Subject: Heavy six-axis robot arm for our catalogue

Hello,

We build handling equipment and sell it from a catalogue to foundries, car-body plants and the firms that fit out their lines. Our customers now lift castings and full pallets with hoists. We'd like to offer them a floor-mounted six-axis robot arm, and expect to sell 800 a year.

It should carry 300 kg, with the load's centre 240 mm ahead of the tool face and 270 mm off its axis, plus 50 kg of equipment at the elbow. Reach is 2,496 mm from the first axis to the wrist centre. It must serve the full circle round its base. We need at least 90°/s on the three main axes and 100°/s on the wrist axes, and the tool must come back to a taught point within 0.1 mm.

Tools bolt to an ISO 9409-1-160-11-M10 face: a 100 mm recess, eleven M10 threads and a 10 mm locating hole on a 160 mm circle. Air, power and a bus line must reach the tool from the floor. With them connected, the tool should still turn ±300° about its own axis and the wrist should bend ±110°.

The halls are dusty and get hosed down, so we need IP65, at 5 to 45 °C. Our control cabinet stands apart and runs from three-phase 400 V.

The arm and whatever fixes it to the floor may weigh 1,800 kg together and cover 2.0 × 1.5 m of floor. A failed motor must come off on site without the arm being taken apart.

We have machining, grinding, sheet-metal, welding and paint shops. Outside, we can call on foundries for iron and light alloys, forges, moulders, gear cutters, platers and the usual catalogue suppliers.

Please tell us what you propose, and where it falls short.

Regards,
Head of product, handling equipment

---

## What 300 kg at 2.5 m does to each joint

The links are 1,150 and 1,000 mm, with a 41 mm drop along the arm and the shoulder 350 mm ahead of A1. Reach is 350 + 1,150·cos 5° + √(1,000² + 41²) = 2,496 mm. The load's centre lies a further 240 + 240 = 480 mm out.

- **A2:** with the wrist tilted so that the load's centre is √(480² + 270²) = 551 mm out, payload 300 × 9.81 × 2.70 m = 7.9 kN m. Link, arm, wrist and the 50 kg bring it to about 14 kN m, with estimated masses.
- **A3:** payload 300 × 9.81 × 1.55 = 4.6 kN m, and the wrist about 1.0.
- **A4, A5:** √(480² + 270²) = 551 mm, so 1.62 kN m, and 0.06 for the wrist's own parts.
- **A6:** 300 × 9.81 × 0.27 = 0.8 kN m.
- **A1:** no weight to hold, but about 4,000 kg m² to swing.

## Choices that these moments settle

| Question | Chosen | Loses, and why |
|---|---|---|
| Relief of the shoulder | Pulling cylinder with oil and nitrogen | Counterweight: 8.1 kN m at 1 m needs 826 kg, which breaks the 1,800 kg limit. Steel spring: going from 31 to 42 kN over 222 mm takes about 70 kg of wire at 800 MPa |
| Place of the wrist motors | Behind the elbow | At the wrist: 32 kg moved 1.33 m forward adds 0.4 kN m to A3, which has none to spare |
| Drive along the fork's cheeks | Toothed belts | Two equal gears 167.5 mm apart would be 167.5 mm across, where the fork is 112 mm high |
| End stop of A1 | Trailing slider | A fixed stop always takes the dog's width out of 360° |
| Arm casting | Aluminium | Iron is 2.6 times as dense, and A3 has no torque for it |

## Six drives and what they have left

Every joint has a cycloidal reducer whose main bearings also carry the joint. Motor torque is reduced by 20 % for the reducer and, in the wrist, 10 % more for gears and belts.

| Axis | Holds, kN m | Motor gives | Reducer's rating | Speed | Motor rpm / limit |
|---|---|---|---|---|---|
| A1 | – | 32 × 256 × 0.8 = 6.6 | 5.0 | 105°/s | 4,480 / 4,500 |
| A2 | 5.9 with the balancer | 32 × 257 × 0.8 = 6.6 | 7.0 | 101°/s | 4,330 / 4,500 |
| A3 | 5.6 and the arm's own unbalance | 32 × 251 × 0.8 = 6.4 | 5.6 | 107°/s | 4,480 / 4,500 |
| A4 | 1.68 | 12 × 218 × 0.72 = 1.9 | 1.7 | 122°/s | 4,440 / 4,700 |
| A5 | 1.68 | 12 × 218 × 0.72 = 1.9 | 1.7 | 113°/s | 4,110 / 4,700 |
| A6 | 0.8 | 12 × 159 × 0.72 = 1.4 | 1.7 | 175°/s | 4,630 / 4,700 |

A1's peak of 12 kN m brings the laden arm to speed in 4,000 × 1.83 / 12,000 = 0.6 s.

The spur gears lie ahead of the reducers. At A4, 0.08 mm of backlash at a radius of 55 mm, divided by 119, moves the load by under 0.01 mm. At A1, 0.08 mm at 120 mm, divided by 64, moves it by 0.03 mm at 3 m. At A5 the mitre pair, drawn with 0.5 mm of play at a radius of 32.5 mm, can move the load by 0.07 mm, and A6's two pairs by 0.08 mm, so all three must be ordered with less.

## A cylinder that pulls the arm up

Bore 63 and rod 32 leave 2,313 mm². At 180 bar that pulls 41.6 kN. With the link 5° above level the lever is 195 mm, which gives 8.1 kN m. With the link upright the lever is only 20 mm, so the cylinder does little where little is needed. Two 1.4 l accumulators sit at its head.

## Three shafts through one arm

The wrist drives run as three nested shafts. The outer one turns the A4 reducer. The middle one and the inner one each turn a mitre pair in the fork and a belt in a cheek, for A5 and A6. No motor lead enters the wrist.

The inner shaft is 17 mm thick and turns at 3,470 rpm. Held only at its ends, 930 mm apart, it would whirl near 2,400 rpm. A ball bearing between the two lengths of the middle shaft splits the span, and the estimate rises to 5,000 rpm, still to be tested.

At peak a belt pulls 3,400 / 119 / 0.8 / 0.0357 m = 1,000 N, against 1,400 N of working pull.

## Ends of travel

The cables can't wind on without end, so the main axes have hard stops. At A1 a dog on the column pushes a slider along a 60 mm bar on to polyurethane buffers, at 186° either way. Blocks stop A2 and a tubular buffer stops A3.

## Pieces, materials and how they are made

At 800 a year, sand casting suits the large hollow pieces: cores form the closed rooms, and machining is left to seats and threads. It asks for 2° of draft and 4 mm of stock on machined faces.

| Pieces | Material | Process |
|---|---|---|
| Base frame, column, link arm, fork, swivel housing | ductile iron | sand cast, milled |
| Arm housing, belt covers | aluminium A356, T6 | sand cast, milled |
| Wrist root | ductile iron | turned, drilled |
| Floor plate, 1,710 × 1,280 × 25 | S355 | laser cut, drilled, tapped |
| Motor plate | aluminium 6061-T6 | laser cut, milled |
| Reducer lids, bearing hub, swivel cap | aluminium 6061-T6 | turned |
| Wheels and pinions | 16MnCr5 | hobbed, case hardened, ground |
| Wrist and cross shafts | C45, 16MnCr5, hardened shafting | turned, ground |
| Cartridges, trunnion | C45 | turned, seats ground |
| Tool flange, stop bar and pin, balancer pin and stud | 42CrMo4 | turned; bar, pins and stud ground |
| Balancer head and eyes | S355 | plasma cut, milled |
| Balancer barrel and cap | S355 | turned; bore honed |
| Balancer rod | 42CrMo4 | turned, ground, hard chromed |
| Hose tray, box hood, connector panel | DC01 | laser cut, folded |
| Keepers, gauge block | S235 | laser cut |

The arm is a tube with 12 mm walls. Even A3's full 12 kN m gives about 12×10⁶ / (π/4 × 230² × 12) = 24 MPa in the plain tube ahead of the stop. A crash on to the A3 stop, 175 kN at 312 mm from the payload's motion alone, can raise that to 110 MPa, still below the casting's yield strength of about 170 MPa. The arm's own motion comes on top, so the casting must be worked out again together with its stop.

Bought: motors with brakes and resolvers, reducers, bearings, seals, mitre gears, belts, pulleys, accumulators, buffers, connectors, clamps and the tool changer. The wrist reducers are built to order, because the slim wrist has no room for a stock size of that rating.

## Leads and hoses

Motor and resolver leads rise through a 72 mm tube in A1. Those for the arm go on in a 46 mm conduit, with a loop behind the link and another at the elbow. Air, power and bus rise through the same tube, and from the column on run outside in a 64 mm hose. A return loop on the arm pays out 600 mm to the wrist against a spring.

## Putting it together, and getting a motor out

1. Screw the A1 reducer to the column, set it on the base, and bolt the base to its plate.
2. Add the link arm with the A2 reducer, then the arm with the A3 reducer. Each of the three main motors goes in as soon as its joint is together.
3. Build the wrist on a bench, slide it in from the front, and shrink its wheels on from behind.
4. Fit the wrist motors, balancer, harness and hose; fill with oil and zero the axes at their gauge cartridges.

Each motor draws out with its gear. Its brake goes with it, so the arm must be propped first. Except at A1, where the motor stands on top, the oil behind it is drained too.

## Check against the brief

| Target | Verdict |
|---|---|
| 300 kg at the stated centre | **Missed at A3**, which is at its rating before the arm's own unbalance: it needs a reducer rated for the 6.4 kN m its motor gives, with an elbow wide enough for it, and the balancer must take up the added weight. Whether the 0.8 kN m gained covers that unbalance must still be checked. To be tested elsewhere: A2 holds 5.9 of the 6.0 kN m at which the axis is rated, and A4 and A5 are at 99 % of rating. The wrist reducers' rating isn't proved, and the tool changer's 7.5 kg count in the 300 |
| 50 kg at the elbow | Not shown: the elbow has no free threads for it yet, and the arm housing's casting must get them. It must sit close to the elbow axis, as A3 has no torque left for it |
| Reach 2,496 mm | Met |
| Full circle | Met: ±185° |
| 90 and 100°/s | Met for travel: 101°/s and 113°/s at the slowest. To be tested for lifting the full load at full reach: at 90°/s that takes 5.9 × 1.57 / 0.8 = 11.6 kW from a 7 kW motor, so only for short moves. Its torque curve must show 29 N m at 3,860 rpm, or a larger motor is needed; A3 and the wrist need the same sum |
| Within 0.1 mm | To be tested |
| ISO 9409 face | Met at the flange, with a diamond pin pressed into the locating hole; the tool changer stands on it and comes off for tools that bolt there directly |
| Air, power and bus at the tool | Not shown: two air lines and one lead reach the tool changer, and power and bus must share that lead. It and the changer's signal module must be matched to the tool's current, which the buyer must name |
| Tool ±300°, bend ±110°, services on | **Missed.** The bare arm gives ±350° and ±122.5°. The hose allows all of the bend, or ±90° of the tool's turn, and less of each together. To free the turn it needs a rotary feedthrough at the flange, whose length and weight come out of the load, as A4 and A5 have no more to give |
| IP65 | To be tested |
| 5 to 45 °C | To be tested. The balancer's 180 bar must be set for 5 °C, which gives 206 bar at 45 °C, under the accumulators' 250. Set at 20 °C, it would fall to 171 bar in the cold and leave A2 6.3 kN m. The motors' ratings, usually given for 40 °C, must be confirmed at 45 |
| 400 V supply | Met |
| 1,800 kg | Met: 1,556 kg with plate and tool changer |
| 2.0 × 1.5 m | Met: 1.71 × 1.28 m |
| Motor off on site | Met, with the arm propped |
| 800 a year | Processes suit it; not costed |

Trade-offs, all still open:

- **Stops:** the A1 buffers are sized for 3.1 kJ, which puts the payload at the wrist's radius. With its centre furthest out it has ½ × 300 × (1.83 × 3.05)² = 4.7 kJ. The arm's own motion is left to the brakes, and the stop's parts are renewed after a full-speed crash. Brakes can fail, so buffers, bar and dog must be made to catch the whole laden arm, ½ × 4,000 × 1.83² = 6.7 kJ, and the motor's 6.8 kg rotor at 4,480 rpm, ¼ × 6.8 × (0.05 × 469)² = 0.9 kJ, which takes more room in the base; A2's and A3's stops need the same sum.
- **Balancer pressure:** without it, A2 would have to hold about 14 kN m, its peak. The gauge must be watched. If pressure leaks away the arm can sink, so the cabinet stops the robot and sets its brakes once A2's motor gives 10 N m more than pose, load and motion call for. That is 10 × 257 × 0.8 = 2.1 kN m, a quarter of the balancer's pull, and it needs no lead to the swinging cylinder; the limit is still to be tested on a cold robot. With all pressure gone the motor needs 14,000 / 257 / 0.8 = 68 of its 80 N m until the brake has closed. The brake must then hold 14,000 / 257 = 54 N m, so the main motors are ordered with brakes for 60. As the masses are estimates, the moment must be worked out from weighed pieces before release: above 60 × 257 = 15.4 kN m the brake slips.
- **Belt covers:** each seats on its rim and on four bosses, which can leave the rim 0.25 mm open. Sealant fills that and is renewed whenever a cover comes off; the IP65 test must include this joint.

The model that follows doesn't yet have the stronger A3 reducer with its elbow and balancer, the larger stops with their castings, the threads for the 50 kg, or the feedthrough at the flange, and can't be released without them. For the tool's turn, the buyer must first say whether it is worth a smaller load.

design.py (build123d, millimetres) builds the pieces and their assembly, and ends with product, the parts list, where each made piece names the folder of its shop programs. Its other words: bodies: what moves as one, the first standing still; joins: how the copies of a body hold; joints: a tree, each at 0 in the pose drawn; stops: copies that meet at the end of a range; loops: pins that close a linkage; couples: gears, screws, belts and cables; followers: pushed along until they touch; cables: drawn only; order: each copy with the way it comes from, and how far; show: about six seconds of the product at work; stands: false if it is held, hung or bolted down; mounted: what a wall, door or bench holds; pushed: stays until it is moved on; slings: cloth or cord fast to two bodies; yearly: how many are made in a year; spec: the ratings, loads, sizes and flows of such a product; drives: what moves each axis; tools: tool points with their payload. Part 1 of 6:

FILE: design.py
"""Six-axis heavy-duty arm: 300 kg payload, 2496 mm reach, with its dress pack, on a floor plate."""
import math
from collections import namedtuple
from functools import cache

from build123d import *


# ---------------------------------------------------------------- Axes
PLATE_T = 25
SHOULDER_X, SHOULDER_Z = 350, 675
LINK_L, ARM_L, ARM_DROP, FLANGE_L = 1150, 1000, 41, 240
POSE = {"A1": 0, "A2": -122, "A3": 147, "A4": 0, "A5": -90, "A6": 0}
LIMITS = {"A1": (-185, 185), "A2": (-140, -5), "A3": (-120, 155), "A4": (-350, 350), "A5": (-122.5, 122.5), "A6": (-350, 350)}

BASE = Pos(0, 0, PLATE_T)
COLUMN = BASE * Rot(0, 0, POSE["A1"])
LINK = COLUMN * Pos(SHOULDER_X, 0, SHOULDER_Z) * Rot(0, POSE["A2"], 0)
ARM = LINK * Pos(LINK_L, 0, 0) * Rot(0, POSE["A3"], 0)
FORK = ARM * Pos(ARM_L, 0, -ARM_DROP) * Rot(POSE["A4"], 0, 0)
SWIVEL = FORK * Rot(0, POSE["A5"], 0)
FLANGE = SWIVEL * Rot(POSE["A6"], 0, 0)
PAYLOAD, LOAD_CENTRE, ARM_LOAD = 300, (270, 0, 240), 50  # kg; its centre, off the flange's axis and ahead of its face; kg more on the arm

# ---------------------------------------------------------------- Shop sizes
# Screws go in with thread locker; the rims of the belt covers, and flat joints and keyways that meet oil, are closed with sealant; neither is drawn
STOCK = 4  # on cast faces that are machined
RIM_PARTING = -1  # of pieces that are cast standing on a rim, within its stock
DRAFT = math.tan(math.radians(2))
LEAD_IN = 0.8
PILOT = 0.06  # play of a spigot, off its diameter
PRESS = 0.03  # interference of a ground shaft
BOND = 0.05  # gap for retaining compound, on the diameter
JOURNAL = 0.012  # k5 to m5, under a bearing
HOUSED = 0.02  # N7, off the bore that holds a ball or roller bearing
SQUEEZE, GROOVE_W = 0.2, 1.35  # of an O-ring, and the width of its groove, in cords
NEEDLED = 0.005  # h5, off a journal that needles run on
CUP = 0.02  # N6, off the bore that holds a drawn-cup needle bearing
FLOATING = 0.005  # H6, over the bore in which an outer ring is free to slide
PITCH = {3: 0.5, 4: 0.7, 5: 0.8, 6: 1, 8: 1.25, 10: 1.5, 12: 1.75, 14: 2, 16: 2, 20: 2.5, 24: 3}
CLEAR = {3: 3.4, 4: 4.5, 5: 5.5, 6: 6.6, 8: 9, 10: 11, 12: 13.5, 16: 17.5, 24: 25}
HEAD_D = {3: 5.5, 4: 7, 5: 8.5, 6: 10, 8: 13, 10: 16, 12: 18, 16: 24}
KEY_W, KEY_L, KEY_SUNK, KEY_PROUD = 5, 16, 3, 2.3  # DIN 6885 A 5 x 5 x 16
KEY_POCKET = KEY_W - PRESS  # P9
Circlip = namedtuple("Circlip", "root slot thickness width lug")  # DIN 471, by the shaft's diameter
CIRCLIPS = {17: Circlip(16.2, 1.1, 1, 2.3, 3.8), 33: Circlip(31.3, 1.6, 1.5, 3.7, 5.2), 55: Circlip(52, 2.15, 2, 5.4, 7.2), 60: Circlip(57, 2.15, 2, 5.8, 7.4)}
Diamond = namedtuple("Diamond", "shank length sunk head waist land")  # a locating pin whose head bears on two narrow lands; its shank is p6 in an H7 hole, so that it can't turn
REAM_RUN = 3  # the drill goes so much deeper than the reamer
CENTRE = [(0, 0)]
LOW = (Align.CENTER, Align.CENTER, Align.MIN)
HIGH = (Align.CENTER, Align.CENTER, Align.MAX)
WAYS = {"+X": (1, 0, 0), "-X": (-1, 0, 0), "+Y": (0, 1, 0), "-Y": (0, -1, 0), "+Z": (0, 0, 1), "-Z": (0, 0, -1)}


def polar(radius, angle):
    return radius * math.cos(math.radians(angle)), radius * math.sin(math.radians(angle))


def ring(circle, count, start=0):
    """Places spaced evenly on a bolt circle."""
    return [polar(circle / 2, start + k * 360 / count) for k in range(count)]


def groups(circle, count, each, step, start=0):
    """Places on a bolt circle in evenly spaced groups."""
    return [polar(circle / 2, start + g * 360 / count + (k - (each - 1) / 2) * step) for g in range(count) for k in range(each)]


def corners(a, b):
    return [(a, b), (-a, b), (-a, -b), (a, -b)]


def facing(way, x=0, y=0, z=0):
    """The plane through a point that looks along an axis."""
    return Plane((x, y, z), x_dir=(0, 1, 0) if way[1] == "X" else (1, 0, 0), z_dir=WAYS[way])


# A seat is a round face or bore, cut from `over` above its plane to `depth` below; `cored` is the hole that is there before.
Seat = namedtuple("Seat", "face d cored depth over at fit", defaults=(0, 0, STOCK + 2, CENTRE, False))
# A hole is drilled; "tap" and "ream" finish it. A blind thread has its tap drill three pitches deeper; `point` is the drill's cone, in radii, and `sink` a countersink.
Holes = namedtuple("Holes", "face at d depth finish through pitch point sink", defaults=("", False, 0, 0.36, 0))
# A groove lies behind a lip, from its plane to `depth` below; `way_in` is the bore through which its cutter comes.
Groove = namedtuple("Groove", "face d depth way_in at", defaults=(CENTRE,))

# ---------------------------------------------------------------- Reducers and motors: bought units, insides
# z runs from the carrier's face to the input side. race: radii between which the main bearings sit. sun: pitch radius of the input gear. notch: angle and z of the zeroing notch in the case.
Reducer = namedtuple("Reducer", "length carrier body flange flange_z race bore crank_at sun case_bolt case_at head_z bolt at notch ratio")
A1_GEAR = Reducer(130, 330, 380, 450, (22, 85), (145, 170), 120, 100, 58, 12, ring(416, 24, 7.5), 50, 16, ring(260, 16, 11.25), (30, 13.5), 64)
A2_GEAR = Reducer(125, 280, 320, 380, (10, 85), (128, 146), 56, 72, 15, 12, ring(352, 24, 7.5), 50, 16, groups(236, 4, 4, 14), (-75, 62), 257)
A3_GEAR = Reducer(105, 240, 270, 330, (8, 70), (110, 124), 34, 58, 12, 10, ring(302, 24, 7.5), 38, 12, groups(200, 3, 6, 15, 60), (90, 19), 251)
WRIST_GEAR = Reducer(68, 130, 160, 190, (42, 60), (56, 68), 47, 42, 22, 8, ring(176, 12), 60, 10, groups(98, 3, 3, 20, 60), (15, 10), 119)
WRIST_BOLT_Z = 56  # where the heads of the carrier's through screws bear
FLANGE_BOLT, FLANGE_BOLTS = 8, ring(84, 16, 11.25)
# Three spring pins in each wrist output take 5.1 kN m in shear, beside the 2.5 kN m that its screws hold by friction
SHEAR_PIN_D, SHEAR_PIN_L, SHEAR_PIN_SUNK, SHEAR_PINS, FLANGE_PINS = 10, 24, 12.5, ring(98, 3), ring(112, 3, 45)
Motor = namedtuple("Motor", "side length flange_t spigot circle bolt shaft shaft_l cap")  # cap: the thread of the way to the shaft's rear end
MAIN_MOTOR = Motor(180, 345, 18, 130, 215, 12, 32, 58, 40)
WRIST_MOTOR = Motor(126, 225, 12, 110, 145, 8, 24, 50, 25)
SPIGOT_L = 4
MOTOR_CAP_H, MOTOR_CAP_L, MOTOR_CAP_PITCH, MOTOR_CAP_KEY = 8, 9, 1.5, 8  # its head, its thread and its hexagon socket

# ---------------------------------------------------------------- Floor plate and base frame
PLATE_X, PLATE_W = (-650, 1060), 1280
ANCHORS = [(x, y) for x in (-570, 980) for y in (-560, 560)]
FOOT_ANCHORS, FOOT_ANCHOR_D, FOOT_ANCHOR_SINK = corners(375, 190) + corners(190, 375), 22, 42  # for countersunk M20 anchors beside the foot bolts
FOOT_W, FOOT_R, FOOT_T = 830, 170, 28
FOOT_BOLTS = corners(375, 280) + corners(280, 375)
FOOT_PINS, FOOT_JACKS = corners(328, 328)[::2], corners(328, 328)[1::2]
FOOT_PIN_D, FOOT_PIN_L = 20, 60
FOOT_DIAMOND = Diamond(FOOT_PIN_D + 0.03, FOOT_PIN_L, PLATE_T - 2, 19.92, 14, 3)  # one pin is round, and the other relieved toward it; its head is d7
BASE_H, BASE_SEAT_Z, BASE_DECK_Z = 210, 205, 172
BASE_CONE = [(378, 20, 0), (328, 48, 60), (246, 166, 60), (204, BASE_H + STOCK, 0)]  # radius, height, blend
BASE_WALL = 14
GABLE = [(20, 204, 409), (178, 106, 384)]  # height, half length, half width of the gables at each side
WINDOW_W, WINDOW_Z = 140, (66, 146)
TUBE_D, TUBE_BORE = 80, 72
CLAMP_BOLTS = [(0, -54), (0, 54)]
BOX_X, BLOCK_Y = -393, 178
BOX_BOLTS, BLOCK_BOLTS = [(BOX_X, y) for _, y in CLAMP_BOLTS], [(BOX_X, -BLOCK_Y), (BOX_X, BLOCK_Y)]
EARTH_BOSS = (BOX_X, 143)
GABLE_PAD, GABLE_PAD_H = (-52, 52, -294, -250), 5  # on the near gable
# A1 turns more than once round, so its stop trails: a dog on the column pushes a slider along a bar, in a trough of the base, on to one of two buffers at 186 degrees either way.
# The drive's peak puts 46 kN on it. The payload's 3.1 kJ at full reach and speed squeeze a buffer by 36, with 190 kN on the dog and 500 MPa in the bar
STOP_BAR_D, STOP_BAR_Y, STOP_BAR_Z, STOP_BAR_PLAY = 60, 288, 191, 0.1
SLIDER_L, SLIDER_W, SLIDER_BORE, SLIDER_TRAVEL, SLIDER_NOSE = 70, 100, 60.5, 68, 30
SLIDER_Z = (-70, 50, 91)  # its sole, its shoulders and the top of its nose, from the bar
A1_BUFFER_D, A1_BUFFER_L, A1_BUFFER_BORE = 110, 80, STOP_BAR_D - 0.5  # each grips the bar, and so stays against its end wall
TROUGH_X, TROUGH_W, TROUGH_END, TROUGH_Z = SLIDER_L / 2 + SLIDER_TRAVEL + A1_BUFFER_L, 140, 32, (119, 246)  # half its length, its width, its end walls, its floor and rim
SET_SCREW_D, SET_SCREW_L, SET_SCREW_X = 10, 25, TROUGH_X + 18  # keeps the bar from turning and rattling
DOG_R, DOG_OUTLINE = (229, 272), [(25, 250), (25, 286), (44, 330), (44, 354)]  # half widths and heights
GAUGE_BLOCK_R, GAUGE_BLOCK_T, GAUGE_BLOCK_EAR, GAUGE_BLOCK_SCREWS = 193, 20, 8, [(-17, 7), (17, 7)]  # the block that holds the gauge cartridge of A1

# ---------------------------------------------------------------- Rotating column
COLUMN_PARTING = -60
A1_PAD_Y = 232
SKIRT_Z, SKIRT_R, DECK_Z, GEAR_ROOM_Z = BASE_SEAT_Z + A1_GEAR.flange_z[1], 226, 400, 372
A1_MODULE, A1_WHEEL_TEETH, A1_PINION_TEETH, A1_FACE, A1_MESH_Z = 3, 80, 20, 22, 342
A1_MOTOR_ANGLE = 112
A1_MOTOR_AT = polar(A1_MODULE * (A1_WHEEL_TEETH + A1_PINION_TEETH) / 2, A1_MOTOR_ANGLE)
SLEEVE_D, SLEEVE_BORE = 110, 86
DRUM_R, DRUM_Y, A2_FACE_Y, A2_MOTOR_Y = 218, (-140, 100), -65, -20
REAR_PIN = (-450, 575)
# Outlines are rows of circles (x, z, radius), anticlockwise; a negative radius is a hollow.
COLUMN_WALL = [(205, 345, 28), (400, 560, 90), (330, 760, 122), (225, 690, 175), (-110, 886, -200), (-468, 612, 76), (-440, 560, 60), (-470, 250, -215), (-200, 345, 28)]
COLUMN_POCKET = [(192, 368, 14), (316, 442, 10), (SHOULDER_X, SHOULDER_Z, -220), (168, 822, 10), (-110, 886, -232), (-358, 630, 22), (-378, 510, 14), (-196, 368, 14)]
# On the far side two ribs with a pocket between them brace the drum of A2 against the deck
DRUM_BRACE, DRUM_BRACE_Y = [(205, 352, 15), (410, 492, 15), (180, 600, 15), (124, 432, -40), (110, 374, 14)], 80
BRACE_POCKET, BRACE_POCKET_Y = [(216, 402, 20), (296, 446, 12), (SHOULDER_X, SHOULDER_Z, -216), (208, 492, 12)], -40
OUTRIGGER_ROOM = [(-468, 612, 56), (-442, 570, 38), (-424, 650, 20)]
OUTRIGGER = [(-468, 612, 75), (-448, 570, 56), (-428, 655, 32)]
EYE_ROOM = [(*REAR_PIN, 58), (-540, 510, 30), (-330, 470, 30), (-330, 640, 20)]
# Two cast lugs carry the buffers of A2: the middle of each buffer's seat, the way it looks, the lug's length and width, how far its far end drops, the y of its tip, and the buffer's turn
# The link arm's back meets the first at -142 degrees, and its ridge the second at -4. Drive and weight put 88 kN on that one, and the payload's 2.7 kJ squeeze it by 34, to 4.7 degrees
A2_STOPS = [((-37, -161, 715), 41, (42, 102, 0), -187, 90), ((345, -207, 437), 12, (100, 52, 18), -260, 0)]
A2_BLOCK, A2_BLOCK_PLATE, A2_BLOCK_SCREWS = (100, 50, 66), 6, [(-32, 0), (32, 0)]
A2_LUG_ROOT = [(-150, 676, 10), (-50, 676, 10), (-75, 739, 10)]  # blends the rear lug into the wall
HARNESS_CLAMP, HARNESS_LEAN = (60, -38, 668), 25
HOSE_START_CLAMP, HOSE_START_LEAN = (-36, -47, 585), -15  # holds the dress hose's first end, on a spot face between the wall and the A1 motor
BRACKET_X, BRACKET_Y, BRACKET_Z = -87, -250, 325
BRACKET_BOLTS = [(-20, 0), (20, 0)]
# Three threads for DIN 580 M20 eyebolts stand round the centre of mass of the folded robot, which is 50 from A1
LIFT_THREAD, LIFT_DEPTH, LIFT_POINTS = 20, 32, [(-468, -236, 676), (520, -60, 840), (90, 200, DECK_Z)]

# ---------------------------------------------------------------- Link arm (x along it, z to its rear; heights are -y)
LINK_PARTING, LINK_OUT, LINK_IN = 215, 312, -A2_FACE_Y + A2_GEAR.flange_z[1]
LINK_PIN = (-10, 200)
# The fourth size is how far the outer face stands in from the outline there.
LINK_OUTLINE = [(0, 0, 193, 52), (380, -636, -500, 66), (820, -631, -500, 54), (LINK_L, 0, 166, 18), (800, 633, -500, 52), (420, 633, -500, 54), (*LINK_PIN, 58, 14)]
LINK_ROOM = [(0, 0, 140, 24), (380, -420, -300, 66), (820, -415, -300, 54), (1022, -102, 30, 26), (LINK_L, 0, -132, 0), (1022, 102, 30, 26), (800, 417, -300, 52), (420, 418, -300, 54)]
LINK_WALL = 11
ROD_SLOT = [(-225, -25, 30), (-176, -35, 20), (0, 0, -152), (125, 178, 20), (125, 270, 30), (-110, 285, 30), (-235, 120, 30)]
RECESS_R, RECESS_H, A3_FACE_H = 122, 235, 205
RIDGE, RIDGE_H = [(*polar(170, -73), 18), (*polar(239, -76), 12.5), (370, -112, 18)], 262  # on the front flank; its rear face meets the forward buffer
RIDGE_ROOM = [(92, -120, 12), (86, -206, 8), (250, -143, 8), (250, -100, 12)]
LINK_PORTS, PORT_D = [470, 790], 84
PORT_BOLTS = ring(108, 4, 45)
LINK_BOSSES = [(x, z) for x in (410, 560) for z in (-92, 50)]
LINK_BOSS_D, LINK_BOSS_ROOT = 36, 284  # inside, each ends just behind its thread's drill
LINK_CLAMPS = [(156, 5), (846, -15)]
LINK_PAD_H = 318
KEEPER_T, KEEPER_SCREW = 8, polar(38, -60)  # the plate that locks the balancer's pin

# ---------------------------------------------------------------- Arm (x forward from A3)
ARM_REAR, ARM_FRONT, MOTOR_PLATE_T = -197, 640, 20
# x; top, half width and corner radius above; bottom, half width and corner radius below
ARM_ROWS = [(-203, 100, 141, 36, -226, 81, 36), (-100, 112, 137, 44, -222, 88, 44), (0, 122, 130, 54, -216, 96, 54), (110, 120, 126, 64, -206, 104, 64), (220, 108, 123, 74, -194, 112, 74),
            (330, 96, 121, 84, -182, 118, 84), (440, 88, 120, 95, -173, 119, 95), (545, 82, 119, 106, -165, 119, 106), (649, 77, 118, 116, -159, 118, 116)]
ARM_WALL = 12
ELBOW_R, A3_SEAT_Y, A3_MOTOR_Y = 168, -A3_FACE_H + A3_GEAR.flange_z[1], 125
WRIST_MODULE, WRIST_FACE, PINION_FACE, PINION_SHIFT = 2.5, 18, 16, 12  # the rear gear stage; its pinions slide into mesh from the side
# teeth of wheel and pinion, the motor's angle round the shafts, x of the wheel's rear face, the shaft's seat
Stage = namedtuple("Stage", "wheel pinion angle x seat")
STAGES = {"A4": Stage(44, 24, 39, -142, 55), "A5": Stage(44, 24, 141, -167, 33), "A6": Stage(48, 36, 270, -192, 17)}
MOTOR_AT = {name: polar(WRIST_MODULE * (s.wheel + s.pinion) / 2, s.angle) for name, s in STAGES.items()}
BULKHEAD = (-121, -91)
PLATE_BOLTS = [(s * y, z) for y, z in ((40, 127), (96, -37), (76, -105)) for s in (1, -1)] + [(0, -173)]
PLATE_PINS, PLATE_PIN_D, PLATE_PIN_L = [(-86, -70), (86, -70)], 8, 28  # they set the motors to the wheels
PLATE_DIAMOND = Diamond(PLATE_PIN_D + 0.02, PLATE_PIN_L, PLATE_PIN_L / 2, 7.98, 6, 1.6)  # one pin is round, and the other relieved toward it; its head is f7
A3_NECK = 20  # of the A3 input gear, which passes 3 clear of the outer wrist shaft
# The link arm meets this buffer at 158 and at -122 degrees. Its pin stands deep in a boss, which a bulkhead ties to all four walls of the arm.
# Drive and weight put 57 kN on it, and the payload's 1.1 kJ squeeze it by 18, with 175 kN
A3_STOP, A3_STOP_Y = polar(312, 17.7), -148
STOP_D, STOP_L, STOP_SUNK, STOP_BOSS, STOP_WEB = 120, 80, 90, 112, 16
STOP_PRESS = 0.08  # interference of the steel pin, which stays tight in the warm aluminium
TRAY_PADS, TRAY_Z = [-150, 170], 174
TRAY_BOLTS = [(x, y) for x in TRAY_PADS for y in (-45, 45)]

# ---------------------------------------------------------------- Wrist (x forward from the wrist centre)
A4_FACE_X = -248
ROOT_R, ROOT_X, ROOT_SEAT, ROOT_CIRCLE = (113, 97), (696, 733), 700, 210
ROOT_BOLTS = groups(ROOT_CIRCLE, 2, 6, 18, 90)
NECK_R, CROSS_X, CROSS_R, CHEEK_R, CHEEK_Y = 80, -167.5, 56, 104, (68, 104)
COLLAR_R, COLLAR_X = 95, (-266, -249)  # of the neck, over the A4 reducer's case
FORK_SIDE = [(0, 0, CHEEK_R), (-165, 176, -120), (CROSS_X, 0, CROSS_R), (-165, -176, -120)]
CARTRIDGE_D, CARTRIDGE_Y, CARTRIDGE_FLANGE, CARTRIDGE_T = 70, (42, 128), 94, 10
CARTRIDGE_BOLTS = ring(82, 4, 45)
# HTD 8M: the belt pulls 500 N at the drive's rated torque and 1000 N at its peak
BELT_Y, BELT_W, BELT_PITCH, PULLEY_TEETH, PULLEY_BORE = 136, 20, 8, 28, 16
# A toothed roller inside the belt takes up its 560, so that it is never bent backwards; the roller's throw sets 559.3 to 561.1
ROLLER_AT, ROLLER_TEETH, ROLLER_HUB, ROLLER_FOOT, ROLLER_THROW = (-100, 16.6), 22, 35, 16, -4
ROLLER_BOLT = (ROLLER_AT[0] + ROLLER_THROW, ROLLER_AT[1])
RIM_CIRCLE, LID_T = 148, 4
LID_BOLTS, COVER_BOLTS = ring(RIM_CIRCLE, 4), ring(RIM_CIRCLE, 4, 45)
A5_LID_BOLTS = LID_BOLTS[:2] + LID_BOLTS[3:]  # the roller lies over the third place
COVER_Y, COVER_WALL, COVER_TIE = (167, 177), 6, (-100, -52)
A5_FACE_Y, TRUNNION_Y, SWIVEL_REAR, FLANGE_T = -62, 62, -96, 25
A6_FACE_X = FLANGE_L - FLANGE_T + 3
SWIVEL_FRONT = A6_FACE_X - WRIST_GEAR.flange_z[1]
CAP_BOLTS = ring(86, 4, 45)
# The small pair lies inside the large one. At the drives' peaks each has 190 MPa at the root and at most 900 on the flank, before a load factor of 2
Mitre = namedtuple("Mitre", "module teeth face hub back")
LARGE_MITRE, SMALL_MITRE = Mitre(2.5, 26, 9, 40, CARTRIDGE_Y[0]), Mitre(2.5, 20, 12, 32, CARTRIDGE_Y[0])
HUB_BORE = 15
A5_STOP, A5_STOP_Z = (-153, 22), 53  # a pad on each side of the fork's bridge, met at 124 degrees; the castings meet at 126

# ---------------------------------------------------------------- Fill and drain ports of the oil baths: mouth, the way it looks, depth to the bath
PLUG_THREAD, PLUG_SUNK = (14, 1.5), 3
FORK_PORT, FORK_PORT_Z = (-178, -30), 57


def radial(radius, angle, y):
    x, z = polar(1, angle)
    return (radius * x, y, radius * z), (x, 0, z)


OIL_PORTS = {
    "base": [((*polar(54, -45), BASE_DECK_Z - STOCK), (0, 0, -1), 38)],
    "column": [((138, 110, 396), (0, 0, 1), 27), ((*polar(SKIRT_R, 30), 343), (*polar(1, 30), 0), 43)],
    "link": [(*radial(193, angle, -194), 42) for angle in (180, 250)],
    "arm": [*[(*radial(ELBOW_R, angle, -96), 42) for angle in (60, 120)], ((-174, 80, 100), (0, 0, 1), 46), ((-174, 30, -224), (0, 0, -1), 44)],
    "fork": [((*FORK_PORT, side * FORK_PORT_Z), (0, 0, side), 25) for side in (1, -1)],
    "swivel": [((0, 0, side * 75), (0, 0, side), 40) for side in (1, -1)],
}

# ---------------------------------------------------------------- Zeroing
# Each axis has a gauge cartridge for the probe. In POSE its plunger stands over the notch in the reducer's case; at A5, over a pin in the swivel housing.
GAUGE_THREAD, SHORT_GAUGE, LONG_GAUGE = (8, 1), 22, 36
A2_GAUGE_ANGLE, A3_GAUGE_ANGLE, A5_GAUGE_ANGLE = A2_GEAR.notch[0] - POSE["A2"], 360 - POSE["A3"] - A3_GEAR.notch[0], 15
A5_PIN_D, A5_PIN_L, A5_PIN_SUNK, A5_PIN_AT = 6, 28, 12, polar(68, -POSE["A5"] - A5_GAUGE_ANGLE)


def aimed(plane, radius, angle, z=0, slant=0):
    """The plane of a cartridge's tip: it looks away from the axis of that plane, and leans toward its z."""
    return Plane(plane.location * Rot(0, 0, angle) * Pos(radius, 0, z) * Rot(0, 90 - slant, 0))


# The tip in the frame of the piece that holds it, the cartridge's length, and from where to where its thread is tapped
GAUGES = {
    "A1": (facing("+Z", y=A1_GEAR.notch[1] + BASE_SEAT_Z - BASE_H, z=GAUGE_BLOCK_T - SHORT_GAUGE), SHORT_GAUGE, (2, 22)),
    "A2": (aimed(facing("-Y", SHOULDER_X, A2_FACE_Y, SHOULDER_Z), A2_GEAR.flange / 2 + 1, A2_GAUGE_ANGLE, A2_GEAR.notch[1]), LONG_GAUGE, (6, 25)),
    "A3": (aimed(facing("-Y", LINK_L, -A3_FACE_H), A3_GEAR.flange / 2 + 3, A3_GAUGE_ANGLE, -A3_GEAR.notch[1]), SHORT_GAUGE, (4, 21)),
    "A4": (aimed(facing("-X", A4_FACE_X), WRIST_GEAR.body / 2 + 1, *WRIST_GEAR.notch), SHORT_GAUGE, (0, 14)),
    "A5": (aimed(facing("-Y"), 73, A5_GAUGE_ANGLE, -74, -20), LONG_GAUGE, (5, 35)),
    "A6": (aimed(Plane.XY, WRIST_GEAR.body / 2 + 1, -WRIST_GEAR.notch[0], -1, 40), LONG_GAUGE, (-4, 29)),
}


def gauge_hole(axis):
    tip, _, (low, high) = GAUGES[axis]
    return [Holes(tip.offset(high), CENTRE, GAUGE_THREAD[0], high - low, "tap", True, GAUGE_THREAD[1])]


# ---------------------------------------------------------------- Balancer (x from the rear pin toward the rod's eye)
BALANCER_Y, PIN_D, EYE_D, EYE_W = -243, 40, 90, 50
EYE_BEARING, EYE_THREAD_L, NIPPLE_ANGLE = (68, 38), 24, -70  # outside and width of an SL04 5008 PP, 82 kN dynamic against the rod's 42 kN
PIN_PLAY, PIN_L, STUD_SUNK, STUD_SCREWS = 0.02, 112, 60, ring(24, 3, 90)  # g6
BORE_D, BARREL_D, ROD_D, BARREL_X, HEAD_L = 63, 80, 32, (85, 393), 50
# The stroke ends at 6.3 degrees of A2, where the forward buffer would be squeezed to a third
PISTON_L, PISTON_TO_EYE, EYE_NECK, GUIDE_D, GUIDE_L, CUFF_L = 36, 499, 75, 40, 26, 12
ROD_GROUND = ROD_D - 0.1  # 25 microns of hard chrome bring it to f7
ROD_SEAL_Z, ROD_SEAL_GROOVE = 11, (40, 8)  # a closed groove in the head, as ISO 5597 asks
ACCUMULATOR_D, ACCUMULATOR_AT, GAUGE_AT = 136, 112, 78
ROD_PIN = (LINK * Pos(LINK_PIN[0], BALANCER_Y, LINK_PIN[1])).position
FOOT_PIN = (COLUMN * Pos(REAR_PIN[0], BALANCER_Y, REAR_PIN[1])).position
BALANCER_L = (ROD_PIN - FOOT_PIN).length
BALANCER = Location(Plane(FOOT_PIN, x_dir=ROD_PIN - FOOT_PIN, z_dir=(ROD_PIN - FOOT_PIN).cross(Vector(0, 1, 0))))

# ---------------------------------------------------------------- Dress pack
HOSE_D, CONDUIT_D, CLAMP_H, CLAMP_W = 64, 46, 47, 40
HOSE_GUIDE = HOSE_D + 3  # the bore through which the hose slides
TRAY_Y, TRAY_X, TRAY_T, HOOD_TOP = (-130, 260), (-430, 205), 3, 276  # the hood passes 11 clear of the screws on the link arm
HOSE_LEGS, HOSE_BEND_X = (-56, 186), -385


# ---------------------------------------------------------------- Ways of building
def half_section(points):
    """A face to revolve about Z, from (radius, z) or (radius, z, blend radius)."""
    with BuildSketch() as section:
        Polygon(*[p[:2] for p in points], align=None)
        for p in points:
            if len(p) > 2 and p[2]:
                fillet(section.vertices().sort_by_distance((p[0], p[1], 0))[0], p[2])
    return Plane.XZ * section.sketch.face()


def turned(points, plane=Plane.XY):
    return Solid.revolve(plane * half_section(points), 360, Axis(plane.origin, plane.z_dir))


def tube_section(bore, d, z0, z1, edge=LEAD_IN):
    """A ring's section with its four edges broken."""
    r0, r1 = bore / 2, d / 2
    inside = [(r0 + edge, z1), (r0, z1 - edge), (r0, z0 + edge), (r0 + edge, z0)] if bore else [(0, z1), (0, z0)]
    return [(r1 - edge, z0), (r1, z0 + edge), (r1, z1 - edge), (r1 - edge, z1), *inside]


def groove(d, z, cord):
    """The step (d, z from, z to) that takes an O-ring, in a spigot for a bore of d."""
    return d - 2 * cord * (1 - SQUEEZE), z - GROOVE_W * cord / 2, z + GROOVE_W * cord / 2


def spigot(d, z0, z1, z, cord):
    """The three steps of a spigot with its O-ring's groove."""
    root = groove(d, z, cord)
    return (d - PILOT, z0, root[1]), root, (d - PILOT, root[2], z1)


def outline(circles, inset=0.0, lean=0.0):
    """Arcs of the circles (x, y, radius, lean) joined by their tangents, set in by inset and by a share of each one's lean."""
    rounds = [(Vector(c[0], c[1]), c[2] - inset - lean * (c[3] if len(c) > 3 else 0)) for c in circles]
    normals = []
    for (a, ra), (b, rb) in zip(rounds, rounds[1:] + rounds[:1]):
        normals.append(math.degrees(math.atan2((b - a).Y, (b - a).X) - math.acos((ra - rb) / (b - a).length)))
    edges = []
    for k, (centre, r) in enumerate(rounds):
        sweep = (normals[k] - normals[k - 1]) % 360 - (360 if r < 0 else 0)
        arc = [centre + Vector(*polar(r, normals[k - 1] + sweep * f)) for f in (0, 0.5, 1)]
        after, r_after = rounds[(k + 1) % len(rounds)]
        edges += [Edge.make_three_point_arc(*arc), Edge.make_line(arc[2], after + Vector(*polar(r_after, normals[k])))]
    return Wire(edges)


def slab(circles, plane, heights, parting=0.0, edge=0.0, inset=0.0):
    """An outline raised between two heights, with draft both ways from the parting and its end edges rounded."""
    low, high = heights
    steps = [(edge * (1 - math.sin(a)), edge * (1 - math.cos(a))) for a in (0, math.pi / 6, math.pi / 3, math.pi / 2)] if edge else [(0, 0)]
    levels = [(low + up, back) for up, back in steps[::-1] if low != parting] + [(parting, 0)] * (low <= parting <= high) + [(high - up, back) for up, back in steps if high != parting]
    return Solid.make_loft([plane.offset(h) * outline(circles, inset + back + DRAFT * abs(h - parting)) for h, back in levels], ruled=True)


def oblong(x0, x1, y0, y1, r):
    return [(x1 - r, y0 + r, r), (x1 - r, y1 - r, r), (x0 + r, y1 - r, r), (x0 + r, y0 + r, r)]


def peg(plane, d, heights, at=(0, 0), parting=None):
    """A round boss or core print along the pull, with draft; d is its width at the parting, or at its first height."""
    low, high = heights
    parting = low if parting is None else parting
    levels = sorted({low, high, min(max(parting, min(heights)), max(heights))})
    return turned([(0, levels[0]), *[(d / 2 - DRAFT * abs(h - parting), h) for h in levels], (0, levels[-1])], Plane(plane.from_local_coords((*at, 0)), plane.x_dir, plane.z_dir))


def log(plane, d, low, high):
    """A round boss or core print that lies in the parting."""
    return Solid.make_cylinder(d / 2, high - low, plane.offset(low))


def drafted(plane, low, high, reach=250):
    """The room between two end faces that fall away from the parting; the plane's y is the pull."""
    fall = 0.6 * DRAFT * reach
    ends = [(-reach, low + fall), (0, low), (reach, low + fall), (reach, high - fall), (0, high), (-reach, high - fall)]
    return plane * Solid.extrude(Face(Wire.make_polygon([(-reach, y, z) for y, z in ends])), (2 * reach, 0, 0))


def cutter(cut):
    """What one seat or hole takes away."""
    r = cut.d / 2
    if isinstance(cut, Groove):
        return log(Plane.XY, cut.d, -cut.depth, 0)
    if isinstance(cut, Seat):
        mouth = [(r, -LEAD_IN), (r + LEAD_IN, 0), (r + LEAD_IN, cut.over)] if cut.fit else [(r, cut.over)]
        return turned([(0, -cut.depth), (r, -cut.depth), *mouth, (0, cut.over)])
    if cut.finish == "tap" and not cut.through:
        pitch = cut.pitch or PITCH[cut.d]
        core, end = r - pitch / 2, -cut.depth - 3 * pitch
        return turned([(0, end - cut.point * core), (core, end), (core, -cut.depth), (r, -cut.depth), (r, 0.5), (0, 0.5)])
    if cut.finish == "ream" and not cut.through:
        core, end = (math.floor(cut.d) - 0.3) / 2, -cut.depth - REAM_RUN
        return turned([(0, end - cut.point * core), (core, end), (core, -cut.depth), (r, -cut.depth), (r, 0.5), (0, 0.5)])
    if cut.sink:
        return turned([(0, -cut.depth - 1), (r, -cut.depth - 1), (r, r - cut.sink / 2), (cut.sink / 2 + 0.5, 0.5), (0, 0.5)])
    return turned([(0, -cut.depth - (1 if cut.through else cut.point * r)), (r, -cut.depth - cut.through), (r, 0.5), (0, 0.5)])


def machine(cuts):
    """Takes seats and holes out of the part that is being built."""
    for cut in cuts:
        with Locations(*[cut.face.location * Pos(*at) for at in cut.at]):
            add(cutter(cut), mode=Mode.SUBTRACT)


def motor_seat(face, motor, cored, depth=SPIGOT_L + 1):
    """The spigot recess and four threads of a servo motor's flange."""
    return [Seat(face, motor.spigot, cored, depth, 0, fit=True), Holes(face, ring(motor.circle, 4, 45), motor.bolt, 20, "tap")]


def oil_holes(casting):
    faces = [(Plane(mouth, z_dir=out), depth) for mouth, out, depth in OIL_PORTS[casting]]
    return [cut for face, depth in faces for cut in (Holes(face, CENTRE, 10, depth, point=0.6), Holes(face, CENTRE, PLUG_THREAD[0], 16, "tap", pitch=PLUG_THREAD[1], point=0.6))]


def seen_from_behind(places):
    return [(u, -v) for u, v in places]


# ---------------------------------------------------------------- Base frame
GAUGE_BLOCK_AT = Plane((*polar(GAUGE_BLOCK_R, A1_GEAR.notch[0]), BASE_H), x_dir=(*polar(1, A1_GEAR.notch[0] + 90), 0), z_dir=(*polar(1, A1_GEAR.notch[0]), 0))
BASE_CUTS = [
    Seat(facing("-Z"), 1044, 600, over=STOCK + 1),
    Seat(facing("-Z", z=BASE_DECK_Z), 30, at=seen_from_behind(A1_GEAR.at), over=STOCK + 1),
    Seat(facing("+Z", z=BASE_H), 430, 60),
    Seat(facing("+Z", z=BASE_H), A1_GEAR.carrier, 60, BASE_H - BASE_SEAT_Z, 0, fit=True),
    Seat(facing("+Z", z=BASE_SEAT_Z), TUBE_D, TUBE_D - 10, 25, 0, fit=True),
    Seat(facing("+Z", z=BASE_SEAT_Z - 25), TUBE_BORE + 2, TUBE_D - 14, 14, 0),
    Seat(facing("+Z", z=FOOT_T), 50, at=FOOT_BOLTS + FOOT_PINS + FOOT_JACKS),
    Seat(facing("+Z", z=FOOT_T), 36, at=BOX_BOLTS + BLOCK_BOLTS + [EARTH_BOSS]),
    Holes(facing("+Z", z=BASE_SEAT_Z), A1_GEAR.at, CLEAR[16], BASE_SEAT_Z - BASE_DECK_Z, through=True),
    Holes(facing("+Z", z=FOOT_T), FOOT_BOLTS, CLEAR[24], FOOT_T, through=True),
    Holes(facing("+Z", z=FOOT_T), FOOT_PINS, FOOT_PIN_D + 0.05, FOOT_T, "ream", True),
    Holes(facing("+Z", z=FOOT_T), FOOT_JACKS, 16, FOOT_T, "tap", True),
    Holes(facing("+Z", z=FOOT_T), BOX_BOLTS + BLOCK_BOLTS, 8, 16, "tap"),
    Holes(facing("+Z", z=FOOT_T), [EARTH_BOSS], 6, 12, "tap"),
    *[Holes(facing("+X", x + TROUGH_END + 5, STOP_BAR_Y, STOP_BAR_Z), CENTRE, STOP_BAR_D, TROUGH_END + 10, through=True) for x in (TROUGH_X, -TROUGH_X - TROUGH_END)],
    Holes(facing("+Z", z=TROUGH_Z[0]), [(0, STOP_BAR_Y)], 12, BASE_WALL, through=True),  # drains the trough
    Holes(facing("+Z", z=TROUGH_Z[1]), [(SET_SCREW_X, STOP_BAR_Y)], SET_SCREW_D, SET_SCREW_L + 2, "tap", True),
    Holes(facing("+Z", z=BASE_H), [tuple(GAUGE_BLOCK_AT.from_local_coords((u, 0, v)))[:2] for u, v in GAUGE_BLOCK_SCREWS], 5, 10, "tap"),
]


def gable(inset, foot):
    """The ridge that crosses the base from side to side."""
    (z0, long0, wide0), (z1, long1, wide1) = GABLE
    levels = [(foot, 0), (z1 - inset - 9, 0), (z1 - inset - 3, 3), (z1 - inset, 10)]
    sizes = [(z, long0 + (long1 - long0) * (z - z0) / (z1 - z0) - 1.2 * inset - back, wide0 + (wide1 - wide0) * (z - z0) / (z1 - z0) - inset - back) for z, back in levels]
    return Solid.make_loft([Pos(0, 0, z) * outline(oblong(-a, a, -b, b, 14)) for z, a, b in sizes], ruled=True)


def trough(end, side, floor):
    """The hollow for the A1 stop, which widens upward; end and side: how much larger."""
    x, y = TROUGH_X + end, TROUGH_W / 2 + side
    return slab(oblong(-x, x, STOP_BAR_Y - y, STOP_BAR_Y + y, 10 + side), Plane.XY, (floor, TROUGH_Z[1] + 1), TROUGH_Z[1] + 1, inset=-DRAFT * (TROUGH_Z[1] - TROUGH_Z[0] - 10))


def trough_walls(foot, end=0, side=0, top=TROUGH_Z[1]):
    """They widen downward; end and side: how much smaller."""
    x, y = TROUGH_X + TROUGH_END - end, TROUGH_W / 2 + BASE_WALL + 3 - side
    return slab(oblong(-x, x, STOP_BAR_Y - y, STOP_BAR_Y + y, 30 - side), Plane.XY, (foot, top), foot, inset=-DRAFT * (TROUGH_Z[1] - foot))


@cache
def base_outside():
    with BuildPart() as base:
        add(Solid.make_loft([Pos(0, 0, z) * outline(oblong(-FOOT_W / 2, FOOT_W / 2, -FOOT_W / 2, FOOT_W / 2, FOOT_R), back) for z, back in ((-STOCK, 0.2), (RIM_PARTING, 0), (21, 1), (25, 2.5), (26, 5))], ruled=True))
        revolve(half_section([(0, 20), *BASE_CONE, (0, BASE_H + STOCK)]), Axis.Z)
        add(gable(0, GABLE[0][0]))
        add([peg(Plane.XY, 47, (20, FOOT_T + STOCK), at) for at in FOOT_BOLTS + FOOT_PINS + FOOT_JACKS])
        add([peg(Plane.XY, 32, (20, FOOT_T + STOCK), at) for at in BOX_BOLTS + BLOCK_BOLTS + [EARTH_BOSS]])
        add(slab(oblong(*GABLE_PAD, 6), Plane.XY, (GABLE[1][0] - 20, GABLE[1][0] + GABLE_PAD_H), GABLE[1][0] - 20))
        add(trough_walls(20) - turned([(0, BASE_H - 6), (DOG_R[0] + 3, BASE_H - 6, 4), (DOG_R[0] + 5, TROUGH_Z[1] - 8), (DOG_R[1] + 8, TROUGH_Z[1] - 8), (DOG_R[1] + 9, TROUGH_Z[1] + 1), (0, TROUGH_Z[1] + 1)]))
        add(trough(0, 0, TROUGH_Z[0]), mode=Mode.SUBTRACT)
    return base.part


@cache
def base_cores():
    """The hollow under the cone with its four windows and the cable way to the rear."""
    with BuildPart() as core:
        revolve(half_section([(0, -60), (318, -60), (322, -STOCK), (318, 34, 30), (226, BASE_DECK_Z - STOCK, 20), (0, BASE_DECK_Z - STOCK)]), Axis.Z)
        add(peg(Plane.XY, TUBE_D - 10, (150, BASE_H + 40)))
        add(gable(BASE_WALL, 30) & Solid.make_cylinder(500, 135, Plane.XY))
        sill = split(base_outside(), Plane.XY.offset(WINDOW_Z[0]), Keep.BOTTOM, Mode.PRIVATE)
        for turn, wide in ((45, WINDOW_W), (135, WINDOW_W), (225, WINDOW_W), (315, WINDOW_W), (180, 100)):
            add(Rot(0, 0, turn) * slab(oblong(215, 335, -wide / 2, wide / 2, 16), Plane.XY, (22, WINDOW_Z[1]), 22) - sill - trough_walls(20))
        add(trough_walls(30, BASE_WALL, BASE_WALL, TROUGH_Z[0] - BASE_WALL))
        add(trough_walls(TROUGH_Z[0] - BASE_WALL), mode=Mode.SUBTRACT)
    return [core.part]


def make_base_frame():
    with BuildPart() as base:
        add(base_outside())
        add(base_cores(), mode=Mode.SUBTRACT)
        machine(BASE_CUTS + oil_holes("base"))
    return base.part


# ---------------------------------------------------------------- Rotating column
SHOULDER = dict(x=SHOULDER_X, z=SHOULDER_Z)
A1_MOTOR_FACE, A2_MOTOR_FACE = facing("+Z", *A1_MOTOR_AT, DECK_Z), facing("+Y", y=A2_MOTOR_Y, **SHOULDER)
REAR_PIN_FACE = facing("-Y", REAR_PIN[0], BALANCER_Y + EYE_W / 2 + 0.5, REAR_PIN[1])
BRACKET_FACE = facing("-Z", BRACKET_X, BRACKET_Y, BRACKET_Z)
HARNESS_FACE, LIFT_FACES = facing("+Y", *HARNESS_CLAMP), [facing("+Z", *at) for at in LIFT_POINTS]
A2_STOP_FACES = [Plane(Location(Plane(at, x_dir=(DRAFT * polar(1, angle)[0], 1, DRAFT * polar(1, angle)[1]), z_dir=(polar(1, angle)[0], -DRAFT, polar(1, angle)[1]))) * Rot(0, 0, turn))
                 for at, angle, _, _, turn in A2_STOPS]
A2_STOP_HOLES = [Holes(face, A2_BLOCK_SCREWS, 8, 18, "tap", point=0.6) for face in A2_STOP_FACES]
LIFT_CUTS = [(Seat(face, 60, over=STOCK + 6), Holes(face, CENTRE, LIFT_THREAD, LIFT_DEPTH, "tap")) for face in LIFT_FACES]
STUD_BACK = facing("+Y", REAR_PIN[0], -148, REAR_PIN[1])
HARNESS_BOLTS = ring(2 * CLAMP_BOLTS[1][1], 2, HARNESS_LEAN)
HOSE_START_FACE, HOSE_START_BOLTS = facing("+Y", *HOSE_START_CLAMP), ring(2 * CLAMP_BOLTS[1][1], 2, HOSE_START_LEAN)

COLUMN_CUTS = [
    Seat(facing("-Z", z=SKIRT_Z - STOCK), 2 * DOG_R[0], 2 * SKIRT_R - 4, over=SKIRT_Z - DOG_OUTLINE[0][1] + 2),
    Seat(facing("-Z", z=SKIRT_Z), 2 * DOG_R[0], 360),
    Seat(facing("-Z", z=SKIRT_Z), 120, at=[(-200, 30), (200, 30)]),
    Seat(facing("-Z", z=SKIRT_Z), A1_GEAR.body, A1_GEAR.body - 10, 47, 0, fit=True),
    Seat(facing("-Z", z=GEAR_ROOM_Z), 100, 0, 10, 1, fit=True),
    Seat(facing("-Z", z=GEAR_ROOM_Z + 10), TUBE_D + 4, 0, 34, 0),
    Holes(facing("-Z", z=SKIRT_Z), A1_GEAR.case_at, 12, 23, "tap"),
    Seat(BRACKET_FACE, 60, at=[(13, -2), (13, 18), (-18, -4), (-18, 18)], over=STOCK + 8),
    Holes(BRACKET_FACE, BRACKET_BOLTS, 8, 16, "tap"),
    Seat(A1_MOTOR_FACE, 290, over=15),
    *motor_seat(A1_MOTOR_FACE, MAIN_MOTOR, 0)[:1],
    Holes(A1_MOTOR_FACE, ring(MAIN_MOTOR.circle, 4, 45), 12, 16, "tap"),
    Seat(A1_MOTOR_FACE.offset(-5), 70, 0, DECK_Z - GEAR_ROOM_Z, 0),
    Seat(facing("-Y", y=A2_FACE_Y - 5, **SHOULDER), A2_GEAR.carrier + 24, 50),
    Seat(facing("-Y", y=A2_FACE_Y - 5, **SHOULDER), A2_GEAR.carrier, 50, 5, 0, fit=True),
    Seat(REAR_PIN_FACE, 108),
    Seat(REAR_PIN_FACE, 76, at=[(42, 14), (36, -10)]),
    Seat(REAR_PIN_FACE, PIN_D, PIN_D - 16, STUD_SUNK + 4, 0, fit=True),
    Seat(STUD_BACK, 48, PIN_D - 16),
    Seat(facing("+Y", y=A1_PAD_Y), 300, at=[(-20, -362)], over=STOCK + 3),
    Seat(HARNESS_FACE, 40, at=HARNESS_BOLTS),
    Holes(HARNESS_FACE, HARNESS_BOLTS, 8, 13, "tap"),
    Seat(HOSE_START_FACE, 136),
    Holes(HOSE_START_FACE, HOSE_START_BOLTS, 8, 12, "tap"),
    Seat(A2_MOTOR_FACE, 292, 50),
    *motor_seat(A2_MOTOR_FACE, MAIN_MOTOR, 50),
    Holes(A2_MOTOR_FACE, A2_GEAR.at, CLEAR[16], A2_MOTOR_Y - A2_FACE_Y, through=True),
    *LIFT_CUTS[2],
]
TOP_CUTS = [*LIFT_CUTS[0], *LIFT_CUTS[1]]


def column_skirt(keep):
    """The skirt round A1 above its cast face, or the core print that carries it on below."""
    with BuildPart() as skirt:
        revolve(half_section([(0, SKIRT_Z - 70), (SKIRT_R, SKIRT_Z - 70), (SKIRT_R, 345, 40), (208, DECK_Z + 1, 16), (0, DECK_Z + 1)]), Axis.Z)
        add(slab(oblong(-231, 231, SKIRT_Z - 110, DECK_Z + 6, 22), facing("-Y"), (-12, 72), -COLUMN_PARTING, 8))  # flat cheeks at the parting
        add(drafted(facing("+Z", y=COLUMN_PARTING), SKIRT_Z - 60, DECK_Z - 1, 300), mode=Mode.INTERSECT)
        split(bisect_by=Plane.XY.offset(SKIRT_Z - STOCK), keep=keep)
    return skirt.part


@cache
def column_outside():
    side, parting = facing("-Y"), -COLUMN_PARTING
    with BuildPart() as column:
        add(slab(COLUMN_WALL, side, (44, 134), parting, 12))
        add(slab(COLUMN_POCKET, side, (68, 150), 150, 6), mode=Mode.SUBTRACT)
        add(column_skirt(Keep.TOP))
        add(slab(DRUM_BRACE, side, (-DRUM_BRACE_Y, parting - 1), parting - 1, 6))
        add(slab(BRACE_POCKET, side, (-DRUM_BRACE_Y - 1, -BRACE_POCKET_Y), -DRUM_BRACE_Y - 1, 4), mode=Mode.SUBTRACT)
        add(slab(oblong(A1_MOTOR_AT[0] - 104, A1_MOTOR_AT[0] + 104, 340, DECK_Z + 14, 18), side, (-A1_PAD_Y - STOCK, parting - 1), parting - 1))  # pad of the A1 motor
        add(slab(oblong(BRACKET_X - 42, BRACKET_X + 42, BRACKET_Z - STOCK - 7, 358, 12), side, (parting - 10, -BRACKET_Y + 24), parting))
        add(slab(OUTRIGGER, side, (parting, 268), parting, 8) - slab(EYE_ROOM, side, (-REAR_PIN_FACE.origin.Y + STOCK, 280), 280))
        (x, _, z), (deck_x, _, _) = LIFT_POINTS[1:]  # bosses for two of the eyebolts
        add(slab(oblong(x - 60, x + 26, z - 100, z + STOCK, 8), side, (parting - 26, parting + 26), parting, 5))
        add(slab(oblong(deck_x - 34, deck_x + 34, 340, DECK_Z + STOCK + 8, 18), side, (-A1_PAD_Y - STOCK, parting - 1), parting - 1))
        (tip, low), (_, neck), (root, flare), (_, high) = DOG_OUTLINE
        dog = [(tip - 4, low + 4, 4), (tip + 20, neck, -20), (root - 6, flare, 6), (root - 6, high - 6, 6)]
        add(slab(dog + [(-u, v, r) for u, v, r in dog[::-1]], side, (SKIRT_R - 20, DOG_R[1]), SKIRT_R - 20, inset=-DRAFT * (DOG_R[1] - SKIRT_R + 20)))
        for (x, y, z), angle, (long, wide, drop), end, _ in A2_STOPS:
            lug, grow = Plane(side.location * Pos(x, z) * Rot(0, 0, angle)), DRAFT * (COLUMN_PARTING - y)
            add(slab([(u, v - drop * (u < -r), r) for u, v, r in oblong(-long, 0, -wide / 2, wide / 2, 4)], lug, (50, -end), parting, 0, -grow))
        add(slab(A2_LUG_ROOT, side, (48, 130), parting, 5))
        add([peg(HARNESS_FACE, 32, (-10, STOCK), at) for at in HARNESS_BOLTS])
        drum = facing("+Y", **SHOULDER)
        near, far = DRUM_Y
        add(turned([(0, near), (DRUM_R - 3, near, 6), (DRUM_R, COLUMN_PARTING), (DRUM_R - 14, far, 8), (0, far)], drum))
        add(turned([(0, near - 5), (199, near - 5), (196, A2_FACE_Y - 4, 3), (A2_GEAR.carrier / 2 + 11, A2_FACE_Y - 4), (A2_GEAR.carrier / 2 + 9, A2_FACE_Y - 5 - STOCK), (0, A2_FACE_Y - 5 - STOCK)], drum), mode=Mode.SUBTRACT)
        add(turned([(0, far + 5), (186, far + 5), (190, far + 5), (184, A2_MOTOR_Y - 14, 10), (150, A2_MOTOR_Y - 14, 6), (142, A2_MOTOR_Y + STOCK), (0, A2_MOTOR_Y + STOCK)], drum), mode=Mode.SUBTRACT)
        for turn in range(0, 360, 45):  # ribs of the motor's recess
            with Locations(drum.location * Rot(0, 0, turn + 22.5)):
                add(Solid.make_loft([Pos(0, 0, y) * outline([(x, 0, r), (196, 0, r)]) for y, x, r in ((-40, 156, 8), (far - 14, 194, 5))]))
    return column.part


@cache
def column_cores():
    """The gear room over A1, the hole for the A2 input gear, and the hollow behind the balancer's pin."""
    with BuildPart() as room:
        revolve(half_section([(0, SKIRT_Z - 30), (186, SKIRT_Z - 30), (186, GEAR_ROOM_Z, 4), (0, GEAR_ROOM_Z)]), Axis.Z)
        add(column_skirt(Keep.BOTTOM))
    side, parting = facing("-Y"), -COLUMN_PARTING
    with BuildPart() as hollow:
        add(slab(OUTRIGGER_ROOM, side, (0, 196), parting, 6))
        add(peg(side, 88, (200, 144), REAR_PIN), mode=Mode.SUBTRACT)
        add(peg(side, PIN_D - 8, (130, 250), REAR_PIN))
    return [room.part, peg(facing("-Y", **SHOULDER), 60, (-10, 100), parting=parting), hollow.part]


def make_column():
    with BuildPart() as column:
        add(column_outside())
        add(column_cores(), mode=Mode.SUBTRACT)
        machine(COLUMN_CUTS + TOP_CUTS + oil_holes("column") + A2_STOP_HOLES + gauge_hole("A2"))
    return column.part


# ---------------------------------------------------------------- Link arm
HUB_FACE, HEAD_FACE = facing("+Y", y=-LINK_IN), facing("+Y", LINK_L, -A3_FACE_H)
PORT_FACES = [facing("+Y", x, -LINK_IN - 2) for x in LINK_PORTS]
LINK_PIN_FACE = facing("-Y", LINK_PIN[0], -LINK_OUT + 10, LINK_PIN[1])
LINK_CLAMP_FACES = [facing("-Y", x, -LINK_PAD_H, z) for x, z in LINK_CLAMPS]
LINK_CUTS = [
    Seat(HUB_FACE, 400, 290),
    Seat(HUB_FACE, A2_GEAR.body, A2_GEAR.body - 12, 41, 0, fit=True),
    Holes(HUB_FACE, A2_GEAR.case_at, 12, 23, "tap"),
    Seat(HEAD_FACE.offset(4), 340),
    Seat(HEAD_FACE.offset(4), A3_GEAR.carrier, 0, 4, 0, fit=True),
    Holes(HEAD_FACE, [(-u, -v) for u, v in A3_GEAR.at], CLEAR[12], RECESS_H - A3_FACE_H + STOCK, through=True),
    *[Seat(face, 136, PORT_D - 10) for face in PORT_FACES],
    Holes(PORT_FACES[1], PORT_BOLTS, 6, 9, "tap"),
    Holes(PORT_FACES[0], PORT_BOLTS[:1] + PORT_BOLTS[1::2], 6, 9, "tap"),  # for the earth lead and the conduit's holder
    Seat(facing("-Y", LINK_L, -RECESS_H), 2 * RECESS_R - 18, over=STOCK + 1),
    Seat(LINK_PIN_FACE, 76, over=12),
    Seat(LINK_PIN_FACE, 50, at=[KEEPER_SCREW], over=12),
    Seat(LINK_PIN_FACE, PIN_D, 0, PIN_L + 1, 0, fit=True),
    Holes(LINK_PIN_FACE, [KEEPER_SCREW], 8, 14, "tap"),
    *[cut for face in LINK_CLAMP_FACES for cut in (Seat(face, 150), Holes(face, CLAMP_BOLTS, 8, 12, "tap"))],
    Seat(facing("-Y", y=-LINK_OUT - 2), 40, at=LINK_BOSSES),
    Holes(facing("-Y", y=-LINK_OUT - 2), LINK_BOSSES, 12, 16, "tap"),
]
LINK_SHOULDER = [(0, 0), (14, 0.01), (28, 0.04), (41, 0.1), (53, 0.2), (64, 0.35), (74, 0.5), (84, 0.65), (92, 0.81), (97, 1)]  # height over the parting, share of the lean


@cache
def link_outside():
    side = facing("-Y")
    with BuildPart() as link:
        add(Solid.make_loft([side.offset(LINK_PARTING + h) * outline(LINK_OUTLINE, DRAFT * h, lean) for h, lean in LINK_SHOULDER]))
        inner = [(*c[:3], lean) for c, lean in zip(LINK_OUTLINE, (0, 20, 26, 4, 26, 20, 4))]
        add(Solid.make_loft([side.offset(LINK_PARTING - h) * outline(inner, DRAFT * h, lean) for h, lean in ((0, 0), (16, 0.02), (32, 0.08), (46, 0.25), (57, 0.55), (63, 1))]))
        add(turned([(0, 120), (290, 120), (176, A3_FACE_H - 4 - STOCK, 20), (0, A3_FACE_H - 4 - STOCK)], facing("-Y", LINK_L)), mode=Mode.SUBTRACT)
        add(peg(side, 382, (180, LINK_IN - STOCK)))
        add(slab(RIDGE, side, (LINK_IN + 2, RIDGE_H), LINK_PARTING, 6))
        gauge_lug = [(LINK_L + x, z, 8.5) for x, z in (polar(180.5, A3_GAUGE_ANGLE + a) for a in (-2.5, 2.5))]
        add(slab(gauge_lug, side, (A3_FACE_H - A3_GEAR.notch[1] - 11, LINK_PARTING + 8), LINK_PARTING, 2))
        add([peg(side, 128, (170, LINK_IN + 2 - STOCK), (x, 0)) for x in LINK_PORTS])
        add([peg(side, LINK_BOSS_D, (262, LINK_OUT + 2 + STOCK), at) for at in LINK_BOSSES])
        add([slab([(x, z - 52, 18), (x, z + 52, 18)], side, (285, LINK_PAD_H + STOCK), 285) for x, z in LINK_CLAMPS])
        add(turned([(0, 140), (156, 140), (154, LINK_IN + 46, 4), (0, LINK_IN + 46)], side), mode=Mode.SUBTRACT)  # room for the A2 reducer
    return link.part
